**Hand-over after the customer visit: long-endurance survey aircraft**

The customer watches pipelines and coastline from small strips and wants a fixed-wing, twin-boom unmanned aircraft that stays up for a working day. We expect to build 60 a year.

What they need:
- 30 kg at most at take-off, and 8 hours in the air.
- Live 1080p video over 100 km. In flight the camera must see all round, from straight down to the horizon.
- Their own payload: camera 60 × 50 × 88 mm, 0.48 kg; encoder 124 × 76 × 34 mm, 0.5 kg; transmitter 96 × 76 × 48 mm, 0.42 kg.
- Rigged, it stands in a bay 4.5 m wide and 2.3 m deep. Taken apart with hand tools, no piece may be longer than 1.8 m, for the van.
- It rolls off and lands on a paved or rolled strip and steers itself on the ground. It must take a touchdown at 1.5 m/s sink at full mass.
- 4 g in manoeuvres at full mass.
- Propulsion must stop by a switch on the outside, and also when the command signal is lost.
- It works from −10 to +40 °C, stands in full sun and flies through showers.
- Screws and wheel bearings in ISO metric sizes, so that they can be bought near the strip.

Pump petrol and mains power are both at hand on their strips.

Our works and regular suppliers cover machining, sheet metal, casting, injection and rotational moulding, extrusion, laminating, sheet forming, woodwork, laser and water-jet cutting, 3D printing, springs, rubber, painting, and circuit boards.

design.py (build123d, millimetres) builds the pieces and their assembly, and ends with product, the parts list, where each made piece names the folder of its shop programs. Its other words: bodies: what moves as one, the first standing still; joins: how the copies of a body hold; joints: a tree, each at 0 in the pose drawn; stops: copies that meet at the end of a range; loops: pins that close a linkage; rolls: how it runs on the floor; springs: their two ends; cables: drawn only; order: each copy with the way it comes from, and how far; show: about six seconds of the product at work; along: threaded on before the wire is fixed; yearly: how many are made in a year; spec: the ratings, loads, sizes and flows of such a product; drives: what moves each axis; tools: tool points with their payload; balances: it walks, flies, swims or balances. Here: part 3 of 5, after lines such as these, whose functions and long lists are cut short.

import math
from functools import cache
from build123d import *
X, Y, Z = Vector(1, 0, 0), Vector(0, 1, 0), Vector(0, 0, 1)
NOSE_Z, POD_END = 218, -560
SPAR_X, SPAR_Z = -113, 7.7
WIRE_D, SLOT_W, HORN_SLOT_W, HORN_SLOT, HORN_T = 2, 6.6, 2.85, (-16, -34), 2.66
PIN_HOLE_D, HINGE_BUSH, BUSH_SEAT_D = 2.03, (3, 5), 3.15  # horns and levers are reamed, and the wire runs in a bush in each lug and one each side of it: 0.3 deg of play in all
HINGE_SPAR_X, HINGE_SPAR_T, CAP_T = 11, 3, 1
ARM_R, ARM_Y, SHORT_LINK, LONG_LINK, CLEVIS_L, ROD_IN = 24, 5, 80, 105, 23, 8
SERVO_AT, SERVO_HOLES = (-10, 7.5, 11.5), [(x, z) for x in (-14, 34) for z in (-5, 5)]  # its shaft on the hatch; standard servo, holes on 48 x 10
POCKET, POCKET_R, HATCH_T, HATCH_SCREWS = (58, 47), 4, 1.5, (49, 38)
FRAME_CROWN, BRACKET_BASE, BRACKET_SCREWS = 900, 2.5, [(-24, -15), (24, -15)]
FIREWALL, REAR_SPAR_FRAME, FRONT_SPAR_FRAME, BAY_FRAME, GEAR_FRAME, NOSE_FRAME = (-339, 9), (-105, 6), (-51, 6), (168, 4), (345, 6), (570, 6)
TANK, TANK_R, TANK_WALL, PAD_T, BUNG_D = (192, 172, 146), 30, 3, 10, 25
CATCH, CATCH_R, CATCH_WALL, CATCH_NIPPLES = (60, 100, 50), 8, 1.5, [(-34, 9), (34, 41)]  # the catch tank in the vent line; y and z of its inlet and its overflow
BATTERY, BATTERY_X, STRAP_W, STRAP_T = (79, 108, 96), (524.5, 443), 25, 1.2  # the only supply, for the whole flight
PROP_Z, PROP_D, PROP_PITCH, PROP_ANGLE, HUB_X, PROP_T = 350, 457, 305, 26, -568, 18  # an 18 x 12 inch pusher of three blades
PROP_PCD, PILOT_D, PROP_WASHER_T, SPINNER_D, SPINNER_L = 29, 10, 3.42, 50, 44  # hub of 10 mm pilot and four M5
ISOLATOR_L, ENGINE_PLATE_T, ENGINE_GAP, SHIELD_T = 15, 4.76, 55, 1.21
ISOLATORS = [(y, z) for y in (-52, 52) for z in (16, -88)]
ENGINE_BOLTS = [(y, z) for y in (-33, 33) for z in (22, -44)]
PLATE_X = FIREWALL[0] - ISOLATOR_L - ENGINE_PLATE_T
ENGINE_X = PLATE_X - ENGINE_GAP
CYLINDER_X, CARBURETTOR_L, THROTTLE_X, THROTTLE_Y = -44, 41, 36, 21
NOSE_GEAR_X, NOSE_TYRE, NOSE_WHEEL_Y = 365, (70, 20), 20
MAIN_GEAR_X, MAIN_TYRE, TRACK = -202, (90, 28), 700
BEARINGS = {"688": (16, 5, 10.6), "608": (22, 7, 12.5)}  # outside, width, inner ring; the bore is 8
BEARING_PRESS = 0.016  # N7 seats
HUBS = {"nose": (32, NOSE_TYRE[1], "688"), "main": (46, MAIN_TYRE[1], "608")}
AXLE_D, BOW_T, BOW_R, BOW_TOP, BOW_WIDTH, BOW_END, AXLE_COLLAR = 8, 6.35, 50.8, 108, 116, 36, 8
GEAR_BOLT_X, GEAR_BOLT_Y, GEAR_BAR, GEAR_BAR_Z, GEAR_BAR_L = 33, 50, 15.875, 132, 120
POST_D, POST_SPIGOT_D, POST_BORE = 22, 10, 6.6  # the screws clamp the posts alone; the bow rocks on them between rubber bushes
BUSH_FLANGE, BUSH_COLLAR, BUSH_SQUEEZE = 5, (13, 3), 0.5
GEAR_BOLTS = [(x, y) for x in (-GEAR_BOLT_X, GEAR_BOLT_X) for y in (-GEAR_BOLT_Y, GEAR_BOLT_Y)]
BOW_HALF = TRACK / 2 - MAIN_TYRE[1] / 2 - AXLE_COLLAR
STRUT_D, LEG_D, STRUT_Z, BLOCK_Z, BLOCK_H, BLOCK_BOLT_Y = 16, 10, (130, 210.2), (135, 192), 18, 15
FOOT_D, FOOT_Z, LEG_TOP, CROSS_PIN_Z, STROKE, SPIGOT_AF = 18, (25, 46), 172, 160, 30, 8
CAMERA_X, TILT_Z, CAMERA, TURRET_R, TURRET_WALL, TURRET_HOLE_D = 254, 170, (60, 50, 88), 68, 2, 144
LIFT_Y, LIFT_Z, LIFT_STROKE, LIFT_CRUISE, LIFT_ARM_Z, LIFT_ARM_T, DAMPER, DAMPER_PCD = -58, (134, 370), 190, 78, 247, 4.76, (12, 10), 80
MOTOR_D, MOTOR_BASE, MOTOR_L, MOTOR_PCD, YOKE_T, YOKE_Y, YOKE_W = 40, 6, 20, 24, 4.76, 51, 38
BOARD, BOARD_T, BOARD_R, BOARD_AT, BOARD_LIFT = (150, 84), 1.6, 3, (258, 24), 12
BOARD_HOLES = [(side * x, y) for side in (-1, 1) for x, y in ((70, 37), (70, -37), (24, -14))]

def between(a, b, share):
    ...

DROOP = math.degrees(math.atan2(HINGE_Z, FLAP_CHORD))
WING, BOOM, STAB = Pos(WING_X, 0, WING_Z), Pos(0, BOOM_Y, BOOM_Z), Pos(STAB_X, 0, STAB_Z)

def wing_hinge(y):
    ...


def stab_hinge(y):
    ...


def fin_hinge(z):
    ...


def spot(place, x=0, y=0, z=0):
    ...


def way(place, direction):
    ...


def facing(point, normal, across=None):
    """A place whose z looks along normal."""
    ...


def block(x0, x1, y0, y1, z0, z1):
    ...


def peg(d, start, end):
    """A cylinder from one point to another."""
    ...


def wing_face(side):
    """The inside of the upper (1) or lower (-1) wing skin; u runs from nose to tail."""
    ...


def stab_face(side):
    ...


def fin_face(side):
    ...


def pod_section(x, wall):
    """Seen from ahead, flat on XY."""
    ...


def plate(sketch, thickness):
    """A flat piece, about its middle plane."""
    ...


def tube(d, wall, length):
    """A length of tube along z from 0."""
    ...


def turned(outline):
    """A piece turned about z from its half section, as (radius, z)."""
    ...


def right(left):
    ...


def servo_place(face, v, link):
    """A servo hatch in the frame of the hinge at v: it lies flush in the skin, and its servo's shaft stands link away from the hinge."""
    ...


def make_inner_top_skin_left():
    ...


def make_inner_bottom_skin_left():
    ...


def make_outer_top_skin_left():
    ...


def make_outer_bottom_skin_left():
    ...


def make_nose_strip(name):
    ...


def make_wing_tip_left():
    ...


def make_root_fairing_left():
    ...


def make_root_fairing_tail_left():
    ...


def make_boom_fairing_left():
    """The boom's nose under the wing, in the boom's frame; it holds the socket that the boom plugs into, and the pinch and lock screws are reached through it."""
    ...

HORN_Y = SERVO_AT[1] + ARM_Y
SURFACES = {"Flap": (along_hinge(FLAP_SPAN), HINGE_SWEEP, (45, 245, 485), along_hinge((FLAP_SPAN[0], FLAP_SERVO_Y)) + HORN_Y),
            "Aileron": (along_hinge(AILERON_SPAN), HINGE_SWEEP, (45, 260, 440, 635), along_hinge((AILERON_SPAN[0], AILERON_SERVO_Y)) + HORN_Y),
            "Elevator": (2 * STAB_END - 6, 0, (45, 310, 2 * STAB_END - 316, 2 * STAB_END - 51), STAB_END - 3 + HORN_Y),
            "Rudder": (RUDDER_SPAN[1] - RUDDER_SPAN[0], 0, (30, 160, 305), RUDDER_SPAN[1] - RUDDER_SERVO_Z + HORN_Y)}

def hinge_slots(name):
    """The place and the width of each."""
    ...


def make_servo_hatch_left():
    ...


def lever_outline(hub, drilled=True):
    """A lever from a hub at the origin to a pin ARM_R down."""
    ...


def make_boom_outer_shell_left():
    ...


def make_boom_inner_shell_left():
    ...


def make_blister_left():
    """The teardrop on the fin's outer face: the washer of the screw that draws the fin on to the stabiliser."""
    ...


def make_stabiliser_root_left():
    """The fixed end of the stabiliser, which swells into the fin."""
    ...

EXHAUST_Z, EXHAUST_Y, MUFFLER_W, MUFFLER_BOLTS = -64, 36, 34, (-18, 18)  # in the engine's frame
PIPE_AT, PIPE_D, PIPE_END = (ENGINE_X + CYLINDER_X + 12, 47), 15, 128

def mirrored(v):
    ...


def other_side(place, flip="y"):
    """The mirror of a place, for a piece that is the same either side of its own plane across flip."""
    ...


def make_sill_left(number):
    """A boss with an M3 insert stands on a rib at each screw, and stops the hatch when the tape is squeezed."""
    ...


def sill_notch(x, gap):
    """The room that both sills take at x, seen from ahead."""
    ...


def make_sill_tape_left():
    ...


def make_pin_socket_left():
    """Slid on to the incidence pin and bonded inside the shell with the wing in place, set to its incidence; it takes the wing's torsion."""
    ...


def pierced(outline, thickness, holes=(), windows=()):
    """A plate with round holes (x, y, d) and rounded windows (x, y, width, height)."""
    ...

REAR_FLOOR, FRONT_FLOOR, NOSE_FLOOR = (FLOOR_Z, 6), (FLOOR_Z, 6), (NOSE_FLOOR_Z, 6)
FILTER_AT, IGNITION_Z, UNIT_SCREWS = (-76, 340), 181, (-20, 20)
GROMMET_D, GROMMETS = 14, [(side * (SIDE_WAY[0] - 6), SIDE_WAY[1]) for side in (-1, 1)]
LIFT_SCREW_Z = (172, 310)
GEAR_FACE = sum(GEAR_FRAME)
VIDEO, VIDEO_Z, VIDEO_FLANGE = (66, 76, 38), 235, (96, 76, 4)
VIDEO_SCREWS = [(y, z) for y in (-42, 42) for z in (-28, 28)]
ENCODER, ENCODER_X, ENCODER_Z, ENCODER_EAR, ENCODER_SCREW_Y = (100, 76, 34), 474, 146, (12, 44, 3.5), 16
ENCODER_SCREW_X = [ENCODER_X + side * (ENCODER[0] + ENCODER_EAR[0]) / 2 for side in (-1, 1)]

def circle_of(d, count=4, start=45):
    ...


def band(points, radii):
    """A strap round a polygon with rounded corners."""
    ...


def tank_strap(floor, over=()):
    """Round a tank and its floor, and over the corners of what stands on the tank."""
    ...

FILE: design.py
def make_rear_tank_strap():
    return tank_strap(REAR_FLOOR, [(side * (CATCH[1] / 2 - CATCH_R), TANK[2] / 2 + CATCH[2] - CATCH_R) for side in (1, -1)])


def make_battery_strap():
    y = BATTERY[1] / 2
    return band([(y - 6, BATTERY[2] - 6), (6 - y, BATTERY[2] - 6), (-y, -NOSE_FLOOR[1]), (y, -NOSE_FLOOR[1])], [6.02, 6.02, 0.05, 0.05])


def make_fuel_filter():
    """Bulkhead filter along z, with its inlet ahead and its outlet aft."""
    with BuildPart() as filter_:
        add(turned([(0, -26), (2, -26), (2, -18), (6, -18), (6, 0), (8, 0), (8, 6), (2, 6), (2, 13), (0, 13)]))
        add([peg(2.4, (0, 0, -27), (0, 0, 14)), peg(10, (0, 0, -15), (0, 0, 4))], mode=Mode.SUBTRACT)
    return filter_.part


# ================================================================ engine and propeller; the engine's frame has its mounting face at x = 0 and its crank on the x axis
ENGINE = Pos(ENGINE_X, 0, PROP_Z)
CRANK_END = HUB_X - ENGINE_X
CARBURETTOR_BOLTS = (-11.5, 11.5)
THROTTLE_DROP = math.sqrt(SHORT_LINK ** 2 - (ENGINE_GAP - BRACKET_BASE - SERVO_AT[2] - THROTTLE_X) ** 2)
THROTTLE_BRACKET = facing((PLATE_X - BRACKET_BASE, THROTTLE_Y - HORN_Y, PROP_Z - THROTTLE_DROP - SERVO_AT[0]), -X, Z)


def make_engine():
    """Crankcase, inverted cylinder and spark plug cap."""
    with BuildPart() as engine:
        with BuildSketch(Plane.YZ):
            Circle(27)
            for y, z in ENGINE_BOLTS:
                with Locations((y / 2, z / 2)):
                    SlotCenterToCenter(math.hypot(y, z), 13, rotation=math.degrees(math.atan2(z, y)))
        extrude(amount=-10)
        add([peg(56, (-10, 0, 0), (-70, 0, 0)), peg(34, (-70, 0, 0), (-112, 0, 0)), peg(48, (CYLINDER_X, 0, 0), (CYLINDER_X, 0, -122)),
             peg(16, (CYLINDER_X, 0, -122), (CYLINDER_X, 0, -152))])
        with BuildSketch(*[Plane.XY.offset(-54 - 8 * k) for k in range(9)]):
            with Locations((CYLINDER_X, 0)):
                RectangleRounded(64, 66, 10)
        extrude(amount=-2)
        add(block(CYLINDER_X - 24, CYLINDER_X + 24, 0, EXHAUST_Y, EXHAUST_Z - 11, EXHAUST_Z + 11))
        add([peg(15.1, (-70, 0, 0), (-120, 0, 0)), *(peg(5, (1, y, z), (-10, y, z)) for y, z in ENGINE_BOLTS),
             *(peg(5, (CYLINDER_X + x, EXHAUST_Y, EXHAUST_Z), (CYLINDER_X + x, EXHAUST_Y - 12, EXHAUST_Z)) for x in MUFFLER_BOLTS),
             *(peg(4, (0, y, y), (-10, y, y)) for y in CARBURETTOR_BOLTS)], mode=Mode.SUBTRACT)
    return engine.part


def make_crankshaft():
    """With its propeller hub: a 10 mm pilot, four M5 and an M5 for the spinner."""
    pilot = CRANK_END - PROP_T - PROP_WASHER_T + 0.5
    with BuildPart() as crank:
        add([peg(15, (-70.05, 0, 0), (-114, 0, 0)), peg(38, (-114, 0, 0), (CRANK_END, 0, 0)), peg(PILOT_D, (CRANK_END, 0, 0), (pilot, 0, 0))])
        add([peg(5, (pilot, 0, 0), (pilot + 16, 0, 0)), *(peg(5, (CRANK_END, y, z), (CRANK_END + 16, y, z)) for y, z in circle_of(PROP_PCD))], mode=Mode.SUBTRACT)
    return crank.part


def make_carburettor():
    with BuildPart() as body:
        add(block(0, CARBURETTOR_L, -16, 16, -16, 16))
        fillet(body.edges().filter_by(Axis.X), 3)
        add([peg(22, (CARBURETTOR_L, 0, 0), (CARBURETTOR_L + 9, 0, 0)), peg(4, (18, -16, 8), (18, -25, 8))])
        add([peg(14, (-1, 0, 0), (ENGINE_GAP, 0, 0)), peg(5.1, (THROTTLE_X, -16, 0), (THROTTLE_X, 16, 0))], mode=Mode.SUBTRACT)
        add([peg(4.2, (-1, y, y), (CARBURETTOR_L + 1, y, y)) for y in CARBURETTOR_BOLTS], mode=Mode.SUBTRACT)
    return body.part


def make_throttle():
    """Butterfly, shaft and lever; the lever points along -z from the y axis."""
    with BuildPart() as shaft:
        extrude(Plane.XZ * lever_outline(9), HORN_T / 2, both=True)
        add(peg(5, (0, 0, 0), (0, -THROTTLE_Y - 16, 0)))
        add(Pos(0, -THROTTLE_Y, 0) * Rot(0, 40, 0) * peg(13.4, (0, 0, -0.4), (0, 0, 0.4)))
    return shaft.part


def make_muffler():
    """Its pipe runs straight down, out of the cowl."""
    start, end = ((PIPE_AT[0] - ENGINE_X, PIPE_AT[1], z) for z in (EXHAUST_Z - 36, PIPE_END - PROP_Z))
    with BuildPart() as can:
        add(block(CYLINDER_X - 32, CYLINDER_X + 32, EXHAUST_Y, EXHAUST_Y + MUFFLER_W, EXHAUST_Z - 44, EXHAUST_Z + 22))
        fillet(can.edges().filter_by(Axis.Y), 12)
        add(peg(PIPE_D, start, end))
        add([peg(PIPE_D - 2, start, end),
             *(peg(5.3, (CYLINDER_X + x, 0, EXHAUST_Z), (CYLINDER_X + x, 100, EXHAUST_Z)) for x in MUFFLER_BOLTS)], mode=Mode.SUBTRACT)
    return can.part


def make_engine_plate():
    """Seen from ahead, the crank at the origin."""
    with BuildSketch() as outline:
        with Locations((0, -36)):
            RectangleRounded(124, 132, 11)
    holes = [(*at, 5.5) for at in ISOLATORS + ENGINE_BOLTS] + [(0, 0, 40)]
    holes += [(p.Y, p.Z - PROP_Z, 3.4) for p in (spot(THROTTLE_BRACKET, *at) for at in BRACKET_SCREWS)]
    with BuildSketch() as waisted:
        add(outline.sketch)
        with Locations((-70, -36), (70, -36)):
            SlotOverall(76, 54, rotation=90, mode=Mode.SUBTRACT)
    return pierced(waisted.sketch, ENGINE_PLATE_T, holes, [(-24, -72, 22, 30), (24, -72, 22, 30)])


# Pressure cowling: both scoops fill the bay ahead of a sealed baffle, and the air's way out to the propeller's suction leads through the cylinder's fins
# and between the muffler and the shield
SHIELD_Y, SHIELD_Z, SHIELD_LEG_Z, SHIELD_FLANGE, SHIELD_R = (-41, 75), (-128, 31), (-112, -34), 10.5, 1.21
BAFFLE_X, BAFFLE_GAP, SEAL_W, SEAL_T, SEAL_SQUEEZE, FIN_WINDOW = -78, 7, 14, 2, 0.3, (0, -87, 56, 62)
BAFFLE_SCREWS = [(y + out * (SHIELD_T + 6), z) for y, out in zip(SHIELD_Y, (-1, 1)) for z in (-52, -94)]
BAFFLE_BACK = ENGINE_X + BAFFLE_X - SHIELD_T
DUCT_T, DUCT_INLET, DUCT_EXIT = 1.2, (21, 275, 110, 92, 22), (0, 294, 60, 44, 14)  # inside: y, z, width, height, corner
DUCT_FLANGE, DUCT_SCREWS = [(-44, 214), (53, 214), (79, 240), (79, 313), (58, 334), (-44, 334)], [(-20, 220), (40, 220), (-34, 328), (42, 328)]
SHIELD_KEY_HOLES = [(CYLINDER_X + x, EXHAUST_Z, 12) for x in MUFFLER_BOLTS]


def shield_web():
    """The flat between the shield's legs, seen from ahead, the crank at the origin."""
    (low, high), right_, left = SHIELD_Z, SHIELD_Y[0] + SHIELD_R, SHIELD_Y[1] - SHIELD_R
    with BuildSketch() as web:
        Polygon((right_, high), (right_, low), (left, low), (left, -20), (44, high), align=None)
        fillet(web.vertices(), 5)
        with Locations(FIN_WINDOW[:2]):
            RectangleRounded(*FIN_WINDOW[2:], 8, mode=Mode.SUBTRACT)
        for y, z, d in [(0, 0, 46), *((*at, 5.5) for at in ENGINE_BOLTS)]:
            with Locations((y, z)):
                Circle(d / 2, mode=Mode.SUBTRACT)
    return web.sketch


def make_heat_shield():
    """Clamped under the stand-offs; its legs run aft beside the fins and outside the muffler, and carry the baffle."""
    half, (low, high) = SHIELD_T / 2, SHIELD_LEG_Z
    with BuildPart() as shield:
        extrude(Plane.YZ * shield_web(), SHIELD_T, dir=X)
        for y, out in zip(SHIELD_Y, (-1, 1)):
            with BuildSketch(Plane.XY.offset(low)):
                with BuildLine():
                    FilletPolyline((half, y - 2 * out), (half, y + out * half), (BAFFLE_X + half, y + out * half), (BAFFLE_X + half, y + out * (SHIELD_T + SHIELD_FLANGE)), radius=SHIELD_R + half)
                trace(line_width=SHIELD_T)
            extrude(amount=high - low)
        add([peg(d, (x, SHIELD_Y[1] - 1, z), (x, SHIELD_Y[1] + 3, z)) for x, z, d in SHIELD_KEY_HOLES], mode=Mode.SUBTRACT)
        add([peg(4.2, (BAFFLE_X - 1, y, z), (BAFFLE_X + 3, y, z)) for y, z in BAFFLE_SCREWS], mode=Mode.SUBTRACT)
    return shield.part


def make_cooling_baffle():
    """Seen from ahead; it shakes with the engine, clear of the shells."""
    windows = [(y, PROP_Z + z, width, height) for y, z, width, height in (FIN_WINDOW, (SHIELD_Y[1] - 5, EXHAUST_Z - 9, 10, 60))]
    return pierced(pod_section(BAFFLE_BACK, -BAFFLE_GAP), SHIELD_T, [(0, PROP_Z, 39), *((y, PROP_Z + z, 3.4) for y, z in BAFFLE_SCREWS), *((*at, 4.2) for at in DUCT_SCREWS)], windows)


def duct_flange():
    """Seen from ahead."""
    with BuildSketch() as flange:
        Polygon(*DUCT_FLANGE, align=None)
        fillet(flange.vertices(), 8)
        with Locations((0, PROP_Z)):
            Circle(22, mode=Mode.SUBTRACT)
    return flange.sketch


def duct_body(wall, reach=1):
    """The duct as one solid, wall outside its inside, over this share of its length."""
    with BuildPart() as cone:
        for share in (0, reach):
            y, z, width, height, corner = (between(a, b, share) for a, b in zip(DUCT_INLET, DUCT_EXIT))
            with BuildSketch(Plane.YZ.offset(between(BAFFLE_BACK, POD_END, share))):
                with Locations((y, z)):
                    RectangleRounded(width + 2 * wall, height + 2 * wall, corner + wall)
        loft()
    return cone.part


def make_outlet_duct():
    with BuildPart() as duct:
        extrude(Plane.YZ.offset(BAFFLE_BACK) * duct_flange(), DUCT_T, dir=-X)
        add(duct_body(DUCT_T))
        add([duct_body(0), *(peg(3.4, (BAFFLE_BACK, *at), (BAFFLE_BACK - DUCT_T, *at)) for at in DUCT_SCREWS)], mode=Mode.SUBTRACT)
    return duct.part


def make_baffle_seal():
    """A silicone lip on the baffle's edge, which presses on the shells and the hatch."""
    with BuildSketch() as lip:
        add(pod_section(BAFFLE_BACK - SEAL_T, SEAL_SQUEEZE))
        add([pod_section(BAFFLE_BACK, -SEAL_W), sill_notch(BAFFLE_BACK - SEAL_T, -SEAL_SQUEEZE), offset(duct_flange(), 0.5, mode=Mode.PRIVATE)], mode=Mode.SUBTRACT)
    return pierced(lip.sketch, SEAL_T, [(y, PROP_Z + z, 8) for y, z in BAFFLE_SCREWS])


def spacer(d, bore, length):
    r = d / 2
    return turned([(bore / 2, -length), (r - 0.3, -length), (r, 0.3 - length), (r, -0.3), (r - 0.3, 0), (bore / 2, 0)])


SPACERS = {"Engine stand off": (12.7, 5.5, ENGINE_GAP - SHIELD_T),
           "Nose wheel spacer": (11.112, 8.2, NOSE_TYRE[1] - 2 * BEARINGS["688"][1]), "Main wheel spacer": (11.112, 8.2, MAIN_TYRE[1] - 2 * BEARINGS["608"][1])}


def make_engine_stand_off():
    return spacer(*SPACERS["Engine stand off"])


def make_isolator():
    """Rubber bobbin with an M5 insert in each end."""
    return turned([(0, 6.5), (2.5, 6.5), (2.5, 0), (10, 0), (10, 2), (8.5, ISOLATOR_L / 2), (10, ISOLATOR_L - 2), (10, ISOLATOR_L), (2.5, ISOLATOR_L),
                   (2.5, ISOLATOR_L - 6.5), (0, ISOLATOR_L - 6.5)])


BLADE_ROWS = [(12, 22, 11), (35, 27, 10), (60, 35, 7.5), (95, 42, 6), (135, 41, 4.6), (175, 33, 3.4), (206, 22, 2.2), (223, 13, 1.4), (PROP_D / 2, 6, 1)]  # radius, chord, thickness


def make_propeller():
    """A pusher with one blade along y: it turns anticlockwise as seen from behind, and thrusts along +x."""
    sections = []
    for r, width, thickness in BLADE_ROWS:
        pitch = min(math.atan2(PROP_PITCH, 2 * math.pi * r), math.radians(4 + 0.55 * r))
        lead, back = Vector(math.sin(pitch), 0, -math.cos(pitch)), Vector(math.cos(pitch), 0, math.sin(pitch))
        turns = [k * math.pi / 6 for k in range(13)]
        points = [Y * r + lead * width / 2 * math.cos(t) + back * thickness / 2 * math.sin(t) * (1 + 0.3 * math.cos(t)) for t in turns]
        sections.append(Wire([Edge.make_spline(face, parameters=list(range(7))) for face in (points[:7], points[6:])]))
    blade = Solid.make_loft(sections)
    with BuildPart() as propeller:
        add([peg(46, (-PROP_T / 2, 0, 0), (PROP_T / 2, 0, 0)), *(Rot(120 * k, 0, 0) * blade for k in range(3))])
        add([peg(PILOT_D + 0.1, (-20, 0, 0), (20, 0, 0)), *(peg(5.2, (-20, y, z), (20, y, z)) for y, z in circle_of(PROP_PCD))], mode=Mode.SUBTRACT)
    return propeller.part


def make_propeller_washer():
    with BuildSketch() as disc:
        Circle(SPINNER_D / 2)
    return pierced(disc.sketch, PROP_WASHER_T, [(0, 0, PILOT_D + 0.2), *((*at, 5.5) for at in circle_of(PROP_PCD))])


SPINNER_SEAT, SPINNER_SKIRT, SPINNER_TIP, SPINNER_R = 33.5, 6, 5.5, 110
SPINNER_INSIDE = [(21, 0), (20, 7), (9, 21)]


def make_spinner():
    with BuildPart() as spinner:
        with BuildSketch(Plane.XZ):
            with BuildLine():
                tip, skirt = (SPINNER_TIP, SPINNER_L), (SPINNER_D / 2, SPINNER_SKIRT)
                Polyline(skirt, (SPINNER_D / 2, 0), *SPINNER_INSIDE, (2.75, SPINNER_INSIDE[-1][1]), (2.75, SPINNER_SEAT), (4.5, SPINNER_SEAT), (4.5, SPINNER_L), tip)
                RadiusArc(tip, skirt, SPINNER_R)
            make_face()
        revolve(axis=Axis.Z)
    return spinner.part


def case(length, width, height, corner=3):
    """A bought box standing on z = 0."""
    with BuildPart() as box:
        with BuildSketch():
            RectangleRounded(length, width, corner)
        extrude(amount=height)
        chamfer(box.edges().group_by(Axis.Z)[-1], 1)
    return box.part


UNIT_THREADS = [((x, 0, 0), (x, 0, 11)) for x in UNIT_SCREWS]


def make_ignition_unit():
    with BuildPart() as unit:
        add(case(66, 42, 22))
        add([peg(4, *ends) for ends in UNIT_THREADS], mode=Mode.SUBTRACT)
    return unit.part

def make_grommet(wall):
    r = GROMMET_D / 2
    return turned([(r - 1.5, -1.5), (r + 1, -1.5), (r + 1.5, 0), (r, 0), (r, wall), (r + 1.5, wall), (r + 1, wall + 1.5), (r - 1.5, wall + 1.5)])


# ================================================================ landing gear
BOW_AXLE_DROP = BOW_TOP - MAIN_TYRE[0] / 2
BOW_FLAT = BOW_HALF - BOW_T - BOW_R  # from the middle to the start of each bend
BOW_MIDDLE, BOW_TAPER_END, BOW_CORNER = 60, BOW_FLAT - 10, 5


def make_main_gear_bow():
    """Its top face is z = 0. On its bushes it gives 10 N/mm a side: 58 mm in a landing at 1.5 m/s, of the 121 under the propeller."""
    reach = BOW_AXLE_DROP + BOW_END / 2
    with BuildPart() as bow:
        with BuildSketch(Plane.YZ):
            with Locations((0, -100)):
                RectangleRounded(2 * BOW_HALF, 200, BOW_R + BOW_T)
                RectangleRounded(2 * (BOW_HALF - BOW_T), 200 - 2 * BOW_T, BOW_R, mode=Mode.SUBTRACT)
        extrude(amount=BOW_WIDTH / 2, both=True)
        with BuildSketch():
            plan = [(BOW_END / 2, -BOW_HALF - 1), (BOW_END / 2, -BOW_TAPER_END), (BOW_WIDTH / 2, -BOW_MIDDLE), (BOW_WIDTH / 2, BOW_MIDDLE), (BOW_END / 2, BOW_TAPER_END), (BOW_END / 2, BOW_HALF + 1)]
            Polygon(*plan, *[(-x, -y) for x, y in plan], align=None)
        extrude(amount=-reach, mode=Mode.INTERSECT)
        chamfer(bow.edges().filter_by(Axis.Y).group_by(Axis.Z)[0], BOW_CORNER)
        add([peg(8.2, (0, -400, -BOW_AXLE_DROP), (0, 400, -BOW_AXLE_DROP)), *(peg(BUSH_COLLAR[0], (x, y, 1), (x, y, -10)) for x, y in GEAR_BOLTS)], mode=Mode.SUBTRACT)
    return bow.part


def make_gear_bar():
    """Bonded through both main gear frames and tapped for the bow's screws; its underside is z = 0."""
    with BuildPart() as bar:
        Box(GEAR_BAR_L, GEAR_BAR, GEAR_BAR, align=(Align.CENTER, Align.CENTER, Align.MIN))
        add([peg(6, (x, 0, 0), (x, 0, GEAR_BAR)) for x in (-GEAR_BOLT_X, GEAR_BOLT_X)], mode=Mode.SUBTRACT)
    return bar.part


POST_SHOULDER = BOW_TOP + BUSH_FLANGE - BUSH_SQUEEZE - GEAR_BAR_Z
POST_END = POST_SHOULDER - BOW_T - 2 * (BUSH_FLANGE - BUSH_SQUEEZE)
POST = [(POST_SPIGOT_D / 2 - 0.3, POST_END), (POST_SPIGOT_D / 2, POST_END + 0.3), (POST_SPIGOT_D / 2, POST_SHOULDER), (POST_D / 2 - 0.3, POST_SHOULDER), (POST_D / 2, POST_SHOULDER + 0.3)]


def make_gear_post():
    """Hangs from z = 0; its spigot passes the bow, and sets how far the washer squeezes the bushes."""
    return turned([(POST_BORE / 2, POST_END), *POST, (POST_D / 2, -0.3), (POST_D / 2 - 0.3, 0), (POST_BORE / 2, 0)])


def make_bow_bush():
    """Rubber, as sold: its flange stands on z = 0, and its collar enters the bow."""
    bore, (d, length) = POST_SPIGOT_D / 2, BUSH_COLLAR
    return turned([(bore, -length), (d / 2 - 0.4, -length), (d / 2, 0.4 - length), (d / 2, 0), (POST_D / 2, 0), (POST_D / 2, BUSH_FLANGE), (bore, BUSH_FLANGE)])


def hub_section(kind):
    """Rim with one flange, and a seat for a bearing in each face."""
    d, width, bearing = HUBS[kind]
    outside, depth, _ = BEARINGS[bearing]
    r, seat, half = d / 2, (outside - BEARING_PRESS) / 2, width / 2
    rim = [(r - 0.5, half), (r, half - 0.5), (r, 1.5 - half), (r + 2, 1.5 - half), (r + 2, -half)]
    bore = [(seat + 0.4, half), (seat, half - 0.4), (seat, half - depth), (seat - 1.2, half - depth)]
    return rim, bore


def hub(kind):
    rim, bore = hub_section(kind)
    return turned([*rim, *[(r, -z) for r, z in bore], *reversed(bore)])


def make_nose_hub():
    return hub("nose")


def make_main_hub():
    return hub("main")


def tyre(d, kind):
    rim, width, _ = HUBS[kind]
    r, half = rim / 2 + 0.05, width / 2
    with BuildPart() as piece:
        with BuildSketch(Plane.XZ):
            with BuildLine():
                Polyline((d / 2 - half, half), (r, half), (r, 1.5 - half), (r + 2, 1.5 - half), (r + 2, -half), (d / 2 - half, -half))
                ThreePointArc((d / 2 - half, -half), (d / 2, 0), (d / 2 - half, half))
            make_face()
        revolve(axis=Axis.Z)
    return piece.part


def make_nose_tyre():
    return tyre(NOSE_TYRE[0], "nose")


def make_main_tyre():
    return tyre(MAIN_TYRE[0], "main")


def make_nose_wheel_spacer():
    return spacer(*SPACERS["Nose wheel spacer"])


def make_main_wheel_spacer():
    return spacer(*SPACERS["Main wheel spacer"])


SEAT_R, END_THREAD, AXLE_STUD = AXLE_D / 2 - 0.005, 12, 19
NOSE_SHOULDER = NOSE_WHEEL_Y - NOSE_TYRE[1] / 2
NOSE_AXLE_END = NOSE_SHOULDER + NOSE_TYRE[1] - 0.3
NOSE_AXLE = [(SEAT_R - 0.4, NOSE_AXLE_END), (SEAT_R, NOSE_AXLE_END - 0.4), (SEAT_R, NOSE_SHOULDER), (4.7, NOSE_SHOULDER), (5.02, NOSE_SHOULDER - 0.4)]
MAIN_AXLE_END = AXLE_COLLAR + MAIN_TYRE[1] - 0.3
MAIN_AXLE = [(SEAT_R - 0.4, MAIN_AXLE_END), (SEAT_R, MAIN_AXLE_END - 0.4), (SEAT_R, AXLE_COLLAR), (6, AXLE_COLLAR), (6, AXLE_COLLAR - 2), (7.5, AXLE_COLLAR - 2), (7.5, 0)]
AXLE_FLATS = 13


def make_nose_axle():
    """Pressed through the leg; each end is tapped M4."""
    half = [(0, NOSE_AXLE_END - END_THREAD), (2, NOSE_AXLE_END - END_THREAD), (2, NOSE_AXLE_END), *NOSE_AXLE]
    return turned([*half, *[(r, -z) for r, z in reversed(half)]])


def make_main_axle():
    """An M8 stud through the bow, a collar with spanner flats, and a seat for two 608 bearings."""
    with BuildPart() as axle:
        add(turned([(0, MAIN_AXLE_END - END_THREAD), (2, MAIN_AXLE_END - END_THREAD), (2, MAIN_AXLE_END), *MAIN_AXLE, (4, 0), (4, 0.9 - AXLE_STUD), (3.1, -AXLE_STUD), (0, -AXLE_STUD)]))
        add([block(side * AXLE_FLATS / 2, side * 10, -10, 10, -1, AXLE_COLLAR) for side in (-1, 1)], mode=Mode.SUBTRACT)
    return axle.part


STRUT_R, COLLAR_R, STRUT_BORE_TOP, SPIGOT_H = STRUT_D / 2 - 0.05, 10.5, LEG_TOP + STROKE + 1, HORN_T - 0.2
PIN_SLOT, CROSS_PIN_L = 4.06, 14  # the pin ends inside the tube's wall, and so passes the blocks


def make_steering_tube():
    """Its collar bears on the spring and under the lower block; the slots steer the leg and end its stroke; the arm sits on two flats."""
    bottom, top = STRUT_Z
    with BuildPart() as strut:
        add(turned([(LEG_D / 2, bottom), (COLLAR_R - 0.5, bottom), (COLLAR_R, bottom + 0.5), (COLLAR_R, BLOCK_Z[0]), (STRUT_R, BLOCK_Z[0]),
                    (STRUT_R, top - 0.4), (STRUT_R - 0.4, top), (5, top), (5, top + SPIGOT_H), (2, top + SPIGOT_H), (2, STRUT_BORE_TOP + 1.8), (LEG_D / 2, STRUT_BORE_TOP)]))
        add([block(-8, 8, side * SPIGOT_AF / 2, side * 8, top, top + 5) for side in (-1, 1)], mode=Mode.SUBTRACT)
        with BuildSketch(Plane.XZ):
            with Locations((0, CROSS_PIN_Z + STROKE / 2)):
                SlotCenterToCenter(STROKE, PIN_SLOT, rotation=90)
        extrude(amount=10, both=True, mode=Mode.SUBTRACT)
    return strut.part


LEG_R = LEG_D / 2 - 0.03
LEG = [(LEG_R - 0.6, LEG_TOP), (LEG_R, LEG_TOP - 0.6), (LEG_R, FOOT_Z[1]), (FOOT_D / 2, FOOT_Z[1]), (FOOT_D / 2, FOOT_Z[0] + 1), (FOOT_D / 2 - 1, FOOT_Z[0])]


def make_nose_leg():
    with BuildPart() as leg:
        add(turned([(0, LEG_TOP), *LEG, (0, FOOT_Z[0])]))
        add([peg(d, (0, -12, z), (0, 12, z)) for d, z in ((10, NOSE_TYRE[0] / 2), (4, CROSS_PIN_Z))], mode=Mode.SUBTRACT)
    return leg.part


SPRING = {"wire": 2.6, "outer": 15.8, "active_coils": 15.5, "free_length": 86.5, "fitted_length": STRUT_Z[0] - FOOT_Z[1]}  # 33 N fitted, 424 N shut, 6.9 J; the leg guides it


def make_nose_spring():
    return tube(SPRING["outer"], SPRING["wire"], SPRING["fitted_length"])


BLOCK_REACH, BLOCK_HALF = 27, 22


def make_steering_block():
    back = GEAR_FACE - NOSE_GEAR_X
    with BuildPart() as piece:
        add(block(back, back + BLOCK_REACH, -BLOCK_HALF, BLOCK_HALF, 0, BLOCK_H))
        add([peg(STRUT_D, (0, 0, -1), (0, 0, BLOCK_H + 1)), *(peg(4.3, (-30, y, BLOCK_H / 2), (30, y, BLOCK_H / 2)) for y in (-BLOCK_BOLT_Y, BLOCK_BOLT_Y))], mode=Mode.SUBTRACT)
    return piece.part


def make_steering_arm(drilled=True):
    with BuildSketch() as seat:
        Circle(5.1)
        Rectangle(SPIGOT_AF + 0.15, 12, mode=Mode.INTERSECT)
    with BuildSketch() as arm:
        add(lever_outline(21, drilled))
        add(seat.sketch, mode=Mode.SUBTRACT)
    return plate(arm.sketch, HORN_T)


# ================================================================ camera gimbal and electronics
def make_gimbal_stator():
    """Hollow-shaft gimbal motor: its base, from z = 0, with the shaft that the rotor turns on."""
    with BuildPart() as stator:
        add([peg(MOTOR_D, (0, 0, 0), (0, 0, MOTOR_BASE)), peg(12, (0, 0, 0), (0, 0, MOTOR_L - 1))])
        add([peg(8, (0, 0, -1), (0, 0, MOTOR_L)), *(peg(3, (x, y, -1), (x, y, 5)) for x, y in circle_of(MOTOR_PCD))], mode=Mode.SUBTRACT)
    return stator.part


def make_gimbal_rotor():
    with BuildPart() as rotor:
        add(peg(MOTOR_D, (0, 0, MOTOR_BASE + 0.1), (0, 0, MOTOR_L)))
        add([peg(12.1, (0, 0, 0), (0, 0, MOTOR_L + 1)), *(peg(3, (x, y, MOTOR_L - 6), (x, y, MOTOR_L + 1)) for x, y in circle_of(MOTOR_PCD))], mode=Mode.SUBTRACT)
    return rotor.part


LIFT = Pos(sum(BAY_FRAME), LIFT_Y, 0)
LIFT_HALF, LIFT_BASE, LIFT_BLOCK, CARRIAGE_REACH, LIFT_MOTOR = 12, 6, (16, 6), 31, (8, 20, 190)  # the motor: x, y and top
CARRIAGE_Z = (LIFT_Z[0] + LIFT_BLOCK[1] + LIFT_STROKE, LIFT_Z[1] - LIFT_BLOCK[1])
CARRIAGE_SEAT, CARRIAGE_SCREWS = CARRIAGE_Z[1] - 5, [(24, y) for y in (-6, 6)]
LIFT_THREADS = [((0, 0, z), (LIFT_BASE, 0, z)) for z in LIFT_SCREW_Z]
CARRIAGE_THREADS = [((*at, CARRIAGE_SEAT), (*at, CARRIAGE_SEAT - 10)) for at in CARRIAGE_SCREWS]


def make_camera_lift():
    """The slide's rail, end blocks, lead screw and motor; its back is x = 0."""
    (low, high), (reach, thickness), (x, y, top) = LIFT_Z, LIFT_BLOCK, LIFT_MOTOR
    with BuildPart() as rail:
        add([block(0, LIFT_BASE, -LIFT_HALF, LIFT_HALF, low, high), block(0, reach, -LIFT_HALF, LIFT_HALF, high - thickness, high),
             block(0, reach, -LIFT_HALF, y + 8, low, low + thickness), peg(6, (11, 0, low), (11, 0, high)), peg(15, (x, y, low), (x, y, top))])
        add([peg(4, *ends) for ends in LIFT_THREADS], mode=Mode.SUBTRACT)
    return rail.part


def make_lift_carriage():
    low, high = CARRIAGE_Z
    with BuildPart() as carriage:
        add([block(LIFT_BASE + 0.05, LIFT_BLOCK[0], -LIFT_HALF, LIFT_HALF, low, high), block(LIFT_BLOCK[0], CARRIAGE_REACH, -LIFT_HALF, LIFT_HALF, low, CARRIAGE_SEAT)])
        add([peg(6.1, (11, 0, low), (11, 0, high)), *(peg(4, *ends) for ends in CARRIAGE_THREADS)], mode=Mode.SUBTRACT)
    return carriage.part


ARM_TURN, ARM_W, ARM_WEB, ARM_BEND_R, ARM_RISE = 225, 32, 52, 7, CARRIAGE_SEAT - LIFT_ARM_Z
LIFT_ARM = Pos(CAMERA_X, 0, LIFT_ARM_Z) * Rot(0, 0, ARM_TURN)
HANGERS = circle_of(DAMPER_PCD, start=ARM_TURN + 45)
ROOF_T, TOWER_R, CAN_RIM, DOME_SCREW_Z = 2.5, 24, (186, 196), 191
ROOF_Z, YOKE_Z = LIFT_ARM_Z - DAMPER[1], TILT_Z + 61
PAN_Z = YOKE_Z + MOTOR_L
DOME_SCREWS = [facing((x, y, DOME_SCREW_Z), (x, y, 0), Z) for x, y in circle_of(2 * TURRET_R, 3, 90)]


def arm_ring():
    """Round the pan axis, as far as the first bend."""
    with BuildSketch() as ring_:
        Circle(DAMPER_PCD / 2 + 7)
        Rectangle(ARM_WEB - ARM_BEND_R, ARM_W, align=(Align.MIN, Align.CENTER))
        split(bisect_by=Plane.YZ.offset(ARM_WEB - ARM_BEND_R), keep=Keep.BOTTOM)
        Circle(TOWER_R + 4, mode=Mode.SUBTRACT)
        with Locations(*circle_of(DAMPER_PCD)):
            Circle(1.7, mode=Mode.SUBTRACT)
    return ring_.sketch


def arm_flange():
    """On the carriage, from the second bend."""
    carriage = Rot(0, 0, -ARM_TURN) * Pos(sum(BAY_FRAME) - CAMERA_X, LIFT_Y)
    with BuildSketch() as flange:
        with Locations((ARM_WEB + LIFT_ARM_T + ARM_BEND_R, 0)):
            Rectangle(60, ARM_W, align=(Align.MIN, Align.CENTER))
        with Locations(carriage * Pos(LIFT_BLOCK[0] + 0.5, -LIFT_HALF)):
            RectangleRounded(100, 100, 4, align=Align.MIN, mode=Mode.INTERSECT)
        with Locations(*[carriage * Pos(*at) for at in CARRIAGE_SCREWS]):
            Circle(2.25, mode=Mode.SUBTRACT)
    return flange.sketch


def make_lift_arm():
    """A Z from the carriage down to a ring, from which the turret hangs on four dampers; its web follows the turret through the belly's hole."""
    half, web = LIFT_ARM_T / 2, ARM_WEB + LIFT_ARM_T / 2
    with BuildPart() as arm:
        with BuildSketch(Plane.XZ):
            with BuildLine():
                FilletPolyline((ARM_WEB - ARM_BEND_R - 1, half), (web, half), (web, ARM_RISE + half), (web + half + ARM_BEND_R + 1, ARM_RISE + half), radius=ARM_BEND_R + half)
            trace(line_width=LIFT_ARM_T)
        extrude(amount=ARM_W / 2, both=True)
        extrude(arm_ring(), LIFT_ARM_T, dir=Z)
        extrude(Pos(0, 0, ARM_RISE) * arm_flange(), LIFT_ARM_T, dir=Z)
    return arm.part


def make_turret_damper():
    """Silicone bobbin with an M3 insert in each end."""
    r, length = DAMPER[0] / 2, DAMPER[1]
    return turned([(0, 4), (1.5, 4), (1.5, 0), (r, 0), (r, 1.5), (r - 1.5, length / 2), (r, length - 1.5), (r, length), (1.5, length), (1.5, length - 4), (0, length - 4)])


def make_turret_can():
    """Shuts the belly's hole at cruise height, but not fully down; the pan motor sits in its tower, and the dome on its rim. Silicone sealant closes the lead hole in its top."""
    (low, seat), bore, under = CAN_RIM, TURRET_R - TURRET_WALL, ROOF_Z - ROOF_T
    with BuildPart() as can:
        add(turned([(bore - 3.5, low), (bore - 0.7, low), (bore - 0.15, low + 1), (bore - 0.15, seat), (TURRET_R, seat), (TURRET_R, ROOF_Z - 1), (TURRET_R - 1, ROOF_Z),
                    (TOWER_R, ROOF_Z), (TOWER_R, PAN_Z + ROOF_T), (5, PAN_Z + ROOF_T), (5, PAN_Z), (TOWER_R - 2, PAN_Z), (TOWER_R - 2, under), (bore, under),
                    (bore, seat + 5), (bore - 3.5, seat)]))
        add([peg(3.4, (*at, under), (*at, PAN_Z + ROOF_T)) for at in circle_of(MOTOR_PCD) + HANGERS], mode=Mode.SUBTRACT)
        add([place * peg(1.7, (0, 0, 0), (0, 0, -8)) for place in DOME_SCREWS], mode=Mode.SUBTRACT)
    return can.part


def make_camera_window():
    """An optical dome about the tilt axis, with a skirt."""
    with BuildPart() as dome:
        for r, mode in ((TURRET_R, Mode.ADD), (TURRET_R - TURRET_WALL, Mode.SUBTRACT)):
            with BuildSketch(Plane.XZ):
                with BuildLine():
                    Polyline((0, TILT_Z - r), (0, CAN_RIM[1]), (r, CAN_RIM[1]), (r, TILT_Z))
                    CenterArc((0, TILT_Z), r, -90, 90)
                make_face()
            revolve(axis=Axis.Z, mode=mode)
        add([place * peg(2.4, (0, 0, 1), (0, 0, -4)) for place in DOME_SCREWS], mode=Mode.SUBTRACT)
    return dome.part


YOKE_DROP, YOKE_R, YOKE_CORNER = YOKE_Z - TILT_Z, 7, 8
MOTOR_HOLES = [(0, 0, 10), *((*at, 3.4) for at in circle_of(MOTOR_PCD))]


def make_gimbal_yoke():
    """Its top face, under the pan motor, is z = 0."""
    half = YOKE_W / 2
    with BuildPart() as yoke:
        with BuildSketch(Plane.YZ):
            with Locations((YOKE_Y + YOKE_T - 100, -100)):
                RectangleRounded(200, 200, YOKE_R + YOKE_T)
                RectangleRounded(200 - 2 * YOKE_T, 200 - 2 * YOKE_T, YOKE_R, mode=Mode.SUBTRACT)
        extrude(amount=half, both=True)
        add(block(-half, half, -half, 80, -YOKE_DROP - half, 1), mode=Mode.INTERSECT)
        fillet([*yoke.edges().filter_by(Axis.Z).group_by(Axis.Y)[0], *yoke.edges().filter_by(Axis.Y).group_by(Axis.Z)[0]], YOKE_CORNER)
        add([p for a, b, d in MOTOR_HOLES for p in (peg(d, (a, b, 1), (a, b, -8)), peg(d, (a, 40, b - YOKE_DROP), (a, 60, b - YOKE_DROP)))], mode=Mode.SUBTRACT)
    return yoke.part


CRADLE_Y, CRADLE_T, CAMERA_SCREWS = YOKE_Y - MOTOR_L, 3, [(y, z) for y in (-14, 14) for z in (-18, 18)]


def make_camera_cradle():
    """An angle about the tilt axis, which is the y axis; the camera looks along -z."""
    back, side = -CAMERA[0] / 2, CAMERA[1] / 2 + 0.3
    with BuildPart() as cradle:
        add([block(back - CRADLE_T, 20, side, CRADLE_Y, -24, 24), block(back - CRADLE_T, back, -20, CRADLE_Y, -24, 24)])
        add([peg(d, (a, 20, b), (a, 40, b)) for a, b, d in MOTOR_HOLES], mode=Mode.SUBTRACT)
        add([peg(6.6, (a, 20, b), (a, CRADLE_Y - CRADLE_T, b)) for a, b in circle_of(MOTOR_PCD)], mode=Mode.SUBTRACT)
        add([peg(3.4, (back - 5, y, z), (back + 1, y, z)) for y, z in CAMERA_SCREWS], mode=Mode.SUBTRACT)
    return cradle.part


def make_camera():
    deep, wide, long = CAMERA
    with BuildPart() as camera:
        add(block(-deep / 2, deep / 2, -wide / 2, wide / 2, 16 - long / 2, long / 2))
        fillet(camera.edges().filter_by(Axis.Z), 4)
        add(peg(46, (0, 0, 0), (0, 0, -long / 2)))
        add([peg(38, (0, 0, -long), (0, 0, 2 - long / 2)), *(peg(3, (-deep / 2, y, z), (6 - deep / 2, y, z)) for y, z in CAMERA_SCREWS)], mode=Mode.SUBTRACT)
    return camera.part


def make_distribution_board():
    with BuildPart() as board:
        with BuildSketch():
            RectangleRounded(*BOARD, BOARD_R)
            with Locations(*BOARD_HOLES):
                Circle(1.6, mode=Mode.SUBTRACT)
        extrude(amount=BOARD_T)
    return board.part


def make_board_post():
    with BuildPart() as post:
        with BuildSketch():
            RegularPolygon(2.75, 6, major_radius=False)
            Circle(1.5, mode=Mode.SUBTRACT)
        extrude(amount=BOARD_LIFT)
    return post.part


def make_autopilot():
    return case(62, 42, 20)


def make_telemetry_modem():
    """With its whip aerial."""
    with BuildPart() as modem:
        add(case(34, 42, 14))
        add([peg(8, (0, 0, 14), (0, 0, 30)), peg(5, (0, 0, 30), (0, 0, 88))])
    return modem.part


def make_satellite_receiver():
    return turned([(0, 0), (20, 0), (20, 10), (16, 15), (0, 16)])


def make_video_transmitter():
    with BuildPart() as unit:
        add(case(*VIDEO))
        with BuildSketch():
            RectangleRounded(*VIDEO_FLANGE[:2], 3)
        extrude(amount=VIDEO_FLANGE[2])
        add([block(y - 1, y + 1, -34, 34, VIDEO[2] - 1, VIDEO[2] + 10) for y in range(-24, 25, 8)])
        with Locations(*[Location((*at, 0), (180, 0, 0)) for at in VIDEO_SCREWS]):
            CounterSinkHole(1.65, 3, counter_sink_angle=90)
    return unit.part


def make_video_encoder():
    reach, width, thickness = ENCODER[0] / 2 + ENCODER_EAR[0], *ENCODER_EAR[1:]
    with BuildPart() as unit:
        add([case(*ENCODER, 8), block(-reach, reach, -width / 2, width / 2, 0, thickness)])
        add([peg(3.2, (x - ENCODER_X, y, 0), (x - ENCODER_X, y, thickness)) for x in ENCODER_SCREW_X for y in (-ENCODER_SCREW_Y, ENCODER_SCREW_Y)], mode=Mode.SUBTRACT)
    return unit.part


def make_battery():
    with BuildPart() as pack:
        Box(*BATTERY, align=(Align.CENTER, Align.CENTER, Align.MIN))
        fillet(pack.edges().filter_by(Axis.X), 6)
    return pack.part


def make_ignition_switch():
    """Its M6 x 0.75 bush stands on z = 0."""
    with BuildPart() as switch:
        add([block(-6.5, 6.5, -4, 4, -10, 0), block(-5, 5, -0.4, 0.4, -15, -10), peg(6, (0, 0, 0), (0, 0, 8)), peg(3, (0, 0, 8), (0, 0, 18))])
    return switch.part


def make_master_switch():
    """Sealed, with two poles and a locking lever; its M12 x 1 bush stands on z = 0."""
    with BuildPart() as switch:
        add([block(-11, 11, -16, 16, -27, -2), peg(15, (0, 0, -2), (0, 0, 0)), peg(12, (0, 0, 0), (0, 0, 10)), peg(5, (0, 0, 10), (0, 0, 24))])
    return switch.part


def make_charge_socket():
    """Its flange, with a cap on it, stands on z = 0."""
    return turned([(0, -18), (6, -18), (6, 0), (9, 0), (9, 1.5), (7, 1.5), (7, 6), (0, 6)])


def make_pitot_tube():
    """Its mast stands along z, its probe points along x."""
    with BuildPart() as pitot:
        add([peg(8, (0, 0, -12), (0, 0, 26)), peg(14, (0, 0, 0), (0, 0, 1.5)), peg(6, (0, 0, 22), (70, 0, 22))])
        add([peg(2, (0, 0, 22), (71, 0, 22)), peg(2, (0, 0, -13), (0, 0, 23))], mode=Mode.SUBTRACT)
    return pitot.part


def make_video_aerial():
    return turned([(0, -7), (5, -7), (5, 0), (9, 0), (9, 2), (6, 10), (4.5, 44), (3, 47), (0, 47)])


# ================================================================ right-hand pieces
def make_inner_top_skin_right():
    return right(make_inner_top_skin_left())


def make_inner_bottom_skin_right():
    return right(make_inner_bottom_skin_left())


def make_outer_top_skin_right():
    return right(make_outer_top_skin_left())


def make_outer_bottom_skin_right():
    return right(make_outer_bottom_skin_left())


def make_nose_strip_right(name):
    return right(make_nose_strip(name))


def make_wing_tip_right():
    return right(make_wing_tip_left())


def make_root_fairing_right():
    return right(make_root_fairing_left())


def make_root_fairing_tail_right():
    return right(make_root_fairing_tail_left())


def make_boom_fairing_right():
    return right(make_boom_fairing_left())


def make_boom_outer_shell_right():
    return right(make_boom_outer_shell_left())


def make_boom_inner_shell_right():
    return right(make_boom_inner_shell_left())


def make_blister_right():
    return right(make_blister_left())


def make_stabiliser_root_right():
    return right(make_stabiliser_root_left())


def make_servo_hatch_right():
    return right(make_servo_hatch_left())


def make_pin_socket_right():
    return right(make_pin_socket_left())


def make_sill_right(number):
    return right(make_sill_left(number))


def make_sill_tape_right():
    return right(make_sill_tape_left())


# ================================================================ standard parts
def screw(d, length, head, key):
    """A screw whose head has this half section, with a hexagon socket (across flats, depth)."""
    top = head[-1][1]
    with BuildPart() as piece:
        add(turned([(0, -length), (0.38 * d, -length), (d / 2, 0.12 * d - length), (d / 2, 0), *head, (0, top)]))
        with BuildSketch(Plane.XY.offset(top)):
            RegularPolygon(key[0] / 2, 6, major_radius=False)
        extrude(amount=-key[1], mode=Mode.SUBTRACT)
    return piece.part


def make_cap_screw(d, length):
    r = {3: 2.75, 4: 3.5, 5: 4.25, 6: 5}[d]
    return screw(d, length, [(r, 0), (r, 0.9 * d), (0.9 * r, d)], ({3: 2.5, 4: 3, 5: 4, 6: 5}[d], 0.55 * d))


def make_button_screw(d, length):
    r, h = 0.95 * d, 0.55 * d
    return screw(d, length, [(r, 0), (r, 0.15 * h), (0.91 * r, 0.4 * h), (0.7 * r, 0.78 * h), (0.48 * r, h)], ({3: 2, 4: 2.5, 5: 3}[d], 0.6 * h))


def make_wood_screw(d, length):
    with BuildPart() as piece:
        add(turned([(0, -length), (0.04 * d, -length), (d / 2, 1.2 * d - length), (d / 2, -d / 2), (d, 0), (0, 0)]))
        add([block(-a, a, -b, b, -0.35 * d, 0) for a, b in ((0.45 * d, 0.11 * d), (0.11 * d, 0.45 * d))], mode=Mode.SUBTRACT)
    return piece.part


def make_tapping_screw(d, length):
    r, h = 0.95 * d, 0.83 * d
    with BuildPart() as piece:
        add(turned([(0, -length), (0.1 * d, -length), (d / 2, 0.8 * d - length), (d / 2, 0), (r, 0), (r, 0.57 * h), (0.65 * r, h), (0, h)]))
        add([block(-a, a, -b, b, 0.45 * h, h) for a, b in ((0.5 * r, 0.12 * r), (0.12 * r, 0.5 * r))], mode=Mode.SUBTRACT)
    return piece.part


def make_nut(d, across, height, collar=0):
    with BuildPart() as nut:
        with BuildSketch():
            RegularPolygon(across / 2, 6, major_radius=False)
        extrude(amount=height)
        if collar:
            add(peg(0.9 * across, (0, 0, height), (0, 0, height + collar)))
        add(peg(d, (0, 0, -1), (0, 0, 20)), mode=Mode.SUBTRACT)
    return nut.part


def make_washer(bore, d, thickness):
    return tube(d, (d - bore) / 2, thickness)


def make_insert():
    return turned([(1.5, -6), (2, -6), (2, 0), (1.5, 0)])


def make_clinch_nut():
    return turned([(1.5, -0.9), (2.1, -0.9), (2.1, 0), (3.15, 0), (3.15, 1.5), (1.5, 1.5)])


def make_inner_ring(bearing):
    _, width, ring_d = BEARINGS[bearing]
    return tube(ring_d, (ring_d - AXLE_D) / 2, width)


def make_outer_ring(bearing):
    d, width, ring_d = BEARINGS[bearing]
    bore, race = ring_d / 2 + 0.05, d / 2 - 1.3
    return turned([(bore, 0.3), (race, 0.3), (race, 0), (d / 2, 0), (d / 2, width), (race, width), (race, width - 0.3), (bore, width - 0.3)])


def make_cross_pin():
    return turned([(0, 0), (1.6, 0), (2, 0.4), (2, CROSS_PIN_L - 0.4), (1.6, CROSS_PIN_L), (0, CROSS_PIN_L)])


# ================================================================ how it goes together
PLACES, BODIES, JOINS, JOINTS, LOOPS, DRIVES, CABLES, ORDER = {}, {"frame": []}, [], [], [], [], [], []
SIDES = {1: "left", -1: "right"}
UPRIGHT, ACROSS = Rot(90, 0, 0), facing((0, 0, 0), X, Y)  # a flat piece stood up along the aircraft, and across it


class Bench:
    """A group of pieces, built step by step. All is given for the left side, and is mirrored where side is -1; {} in a name stands for the side."""

    def __init__(self, name, side=1):
        self.name, self.side, self.steps = name.format(SIDES[side]), side, []

    def vector(self, v):
        return [round(c, 4) for c in (Vector(v) if self.side > 0 else mirrored(Vector(v)))]

    def place(self, name, places, to=(), by="glue", body="frame", flip="y"):
        """Adds copies of a piece, joined to others, and gives their names."""
        name, places = name.format(SIDES[self.side]), places if isinstance(places, list) else [places]
        known = PLACES.setdefault(name, [])
        copies = [f"{name}-{len(known) + k + 1}" for k in range(len(places))]
        known += [place if self.side > 0 else other_side(place, flip) for place in places]
        BODIES.setdefault(body.format(SIDES[self.side]), []).extend(copies)
        JOINS.extend([copy, other, by] for copy in copies for other in to)
        return copies

    def step(self, copies, come=None, travel=30, **words):
        self.steps.append({"put": copies, **({"from": self.vector(come), "travel": travel} if come else {}), **words})
        return copies

    def put(self, name, places, come=None, travel=30, **how):
        return self.step(self.place(name, places, **how), come, travel)

    def screw(self, name, places, washer=None, lock="thread lock", **how):
        """Screws, each on its washer, that go in along their own axes; a machine screw is named with what locks it against the engine's shaking."""
        travel = float(name.rpartition("x")[2]) + 2
        name += f", {lock}" * bool(lock and " M" in name)
        for place in places:
            if washer:
                self.put(washer, place, way(place, Z), 5, **how)
            self.put(name, place * Pos(0, 0, WASHERS[washer][2] if washer else 0), way(place, Z), travel, **how)

    def take(self, group, come=None, travel=30, **words):
        ORDER.append({"group": group.name, "steps": group.steps})
        self.step(["@" + group.name], come, travel, **words)

    def hinge(self, name, on, at, axis, turn=None, **words):
        """A hinge that moves the body of its own name."""
        name = name.format(SIDES[self.side])
        JOINTS.append({"name": name, "type": "hinge", "on": on.format(SIDES[self.side]), "moves": name, "at": self.vector(at),
                       "axis": self.vector(axis * self.side), **({"range": list(turn)} if turn else {}), **words})
        return name

    def lead(self, d, points, finish="black rubber", body="frame"):
        """A cable or hose through these points, each with its heading and, if it moves with another, its body."""
        CABLES.append({"d": d, "finish": finish, "through": [[(*moves_with, body)[0], self.vector(at), self.vector(heading)] for at, heading, *moves_with in points]})


def numbered(name, rows):
    return [f"{name} {k + 1}" for k in range(len(rows))]


def join(copies, others, by="glue"):
    JOINS.extend([copy, other, by] for copy in copies for other in others)


WASHERS = {"Washer M4": (4.3, 9, 0.8), "Washer M5": (5.3, 10, 1), "Washer M8": (8.4, 16, 1.6), "Wide washer M4": (4.3, 12, 1), "Wide washer M6": (6.6, 22, 2)}
PATCH = "nylon patch"  # locks the screws that are undone at each rigging
SERVO_TORQUE, SERVO_STALL, SERVO_SPEED = 2, 3, 400


def fit_servo(bench, name, base, lever, turn):
    """A servo with its arm, screwed to the posts of a hatch or bracket at base; lever turns as the arm does."""
    shaft, body = base * Pos(*SERVO_AT), name + " servo"
    arm = Location(shaft.position, lever.orientation)
    servo = Bench(body, bench.side)
    unit = servo.step(servo.place("Servo", shaft, flip="z") + servo.place("Servo output", arm, body=body, flip="z"))
    servo.put("Servo arm", arm, way(shaft, Y), 6, to=unit[1:], by="press", body=body, flip="x")
    servo.screw("Button screw M3x6", [arm * facing((0, 7.5, 0), Y)], body=body)
    bench.take(servo, way(base, Z), 45)
    bench.screw("Tapping screw 2.9x9.5", [shaft * facing((x, -5.5, z), Y) for x, z in SERVO_HOLES])
    joint = bench.hinge(body, "frame", shaft.position, -way(shaft, Y), turn)
    DRIVES.append({"joint": joint, "by": unit, "rated": SERVO_TORQUE, "peak": SERVO_STALL, "speed": SERVO_SPEED})
    return arm * Pos(0, ARM_Y, 0)


def fit_rod(bench, name, arm, lever, link, turn, **way_in):
    """The pushrod from a servo's arm to a lever of the same length; both are places on their axes, pointing along their -z."""
    ends, axis, body = [spot(place, z=-ARM_R) for place in (arm, lever)], way(lever, Y), name + " rod"
    rod = Bench(body, bench.side)
    forks = [facing(a, (b - a).cross(axis), b - a) for a, b in (ends, ends[::-1])]
    rod.put(f"Pushrod {link}", forks[0] * facing((CLEVIS_L - ROD_IN, 0, 0), -X), body=body)
    clevises = []
    for fork in forks:
        rod.put("Nut M3", fork * facing((CLEVIS_L, 0, 0), X), -way(fork, X), 14, body=body)
        clevises += rod.put("Clevis", fork, -way(fork, X), 12, body=body)
    bench.take(rod, **way_in or {"come": -way(lever, Z), "travel": 12})
    for end, clevis in zip(ends, clevises):
        bench.put("Clevis pin", facing(end + axis * 2.8, axis), axis, 8, to=[clevis], by="press", body=body)
    bench.hinge(body, name + " servo", ends[0], axis, turn)
    LOOPS.append({"between": [body.format(SIDES[bench.side]), name.format(SIDES[bench.side])], "at": bench.vector(ends[1]), "axis": bench.vector(axis)})


# ---------------------------------------------------------------- control surfaces
THROWS = {"Flap": (0, 30), "Aileron": (-20, 20), "Elevator": (-25, 25), "Rudder": (-25, 25)}


def hinge_of(face, v):
    return {wing_face: WING * wing_hinge(v), stab_face: STAB * stab_hinge(v), fin_face: BOOM * fin_hinge(v)}[face]


def droop(face):
    return Rot(0, -DROOP * (face is wing_face), 0)


def fit_lugs(bench, kind, face, start, spar):
    hinge = hinge_of(face, start)
    lugs = bench.put("Hinge lug", [hinge * Pos(0, y, 0) for y in SURFACES[kind][2]], -way(hinge, X), 10, to=spar)
    bushes = [bush for y, lug in zip(SURFACES[kind][2], lugs) for bush in bench.place("Hinge bush", hinge * along_span(0, y - HINGE_BUSH[1] / 2, 0), [lug])]
    return bench.step(bushes, -way(hinge, Y), 8)


def hang_surface(bench, kind, name, face, start):
    length, mitre, _, horn = SURFACES[kind]
    hinge = hinge_of(face, start)
    place, surface_ = hinge * droop(face), Bench(name, bench.side)
    profile = surface_.put(kind, place, body=name, flip="z")
    for out in (-1, 1):
        seats = [place * facing((0, y + out * width / 2, 0), Y * out, X) for y, width in hinge_slots(kind)]
        surface_.step(surface_.place("Hinge bush", seats, profile, body=name), path=[bench.vector(way(place, Y) * -out * (HINGE_BUSH[1] + 0.8)), bench.vector(way(place, X) * 15)])
    end = 1 if horn > length / 2 else -1
    filler = surface_.put("Horn block", place * Pos(0, horn, 0), way(place, Y) * end, round(min(horn, length - horn)) + 15, to=profile, body=name, flip="z")
    for y, out in ((0, -1), (length, 1)):
        surface_.put("Surface end", place * Pos(0, y, 0) * Rot(0, 0, mitre) * Pos(0, out * (CAP_T / 2 + 0.1), 0) * UPRIGHT, way(place, Y) * out, 5, to=profile, body=name, flip="z")
    surface_.put("Horn", place * Pos(0, horn, 0) * UPRIGHT, -way(place, Z), 20, to=profile + filler, body=name, flip="z")
    bench.take(surface_, -way(place, X), 40)
    bench.hinge(name, "frame", hinge.position, -way(hinge, Y), THROWS[kind])


def fit_skin(bench, name, place, come, to, pockets=()):
    """A skin with the frames of its servo hatches, bonded over what is there."""
    if not pockets:
        return bench.put(name, place, come, 90, to=to)
    panel = Bench(name + " with frames", bench.side)
    skin = panel.put(name, place, to=to)
    for face, v, link in pockets:
        frame = hinge_of(face, v) * servo_place(face, v, link)
        panel.put("Servo frame", frame, way(frame, Z), 20, to=skin)
    bench.take(panel, come, 90)
    return skin


def fit_control(bench, kind, name, face, v, link):
    """The servo on its hatch, and the rod to the surface's horn; gives the place where its lead enters."""
    hinge = hinge_of(face, v)
    base, lever = hinge * servo_place(face, v, link), hinge * Pos(0, HORN_Y, 0) * droop(face)
    hatch_ = Bench(name + " hatch", bench.side)
    hatch_.put("Servo hatch {}", base)
    arm = fit_servo(hatch_, name, base, lever, THROWS[kind])
    bench.take(hatch_, -way(base, Z), 40)
    bench.screw("Tapping screw 2.2x6.5", [base * facing((i * HATCH_SCREWS[0] / 2, j * HATCH_SCREWS[1] / 2, 0), -Z) for i in (-1, 1) for j in (-1, 1)])
    fit_rod(bench, name, arm, lever, link, THROWS[kind])
    return base * Pos(*SERVO_AT) * Pos(30, -22, 0)


# ---------------------------------------------------------------- wing panels
def along_span(x, y, z):
    return facing((x, y, z), Y, X)


def rib_place(y, thickness):
    return WING * Pos(0, y + thickness / 2, 0) * UPRIGHT


def in_wing(x, y, z=SPAR_Z):
    return spot(WING, x, y, z)
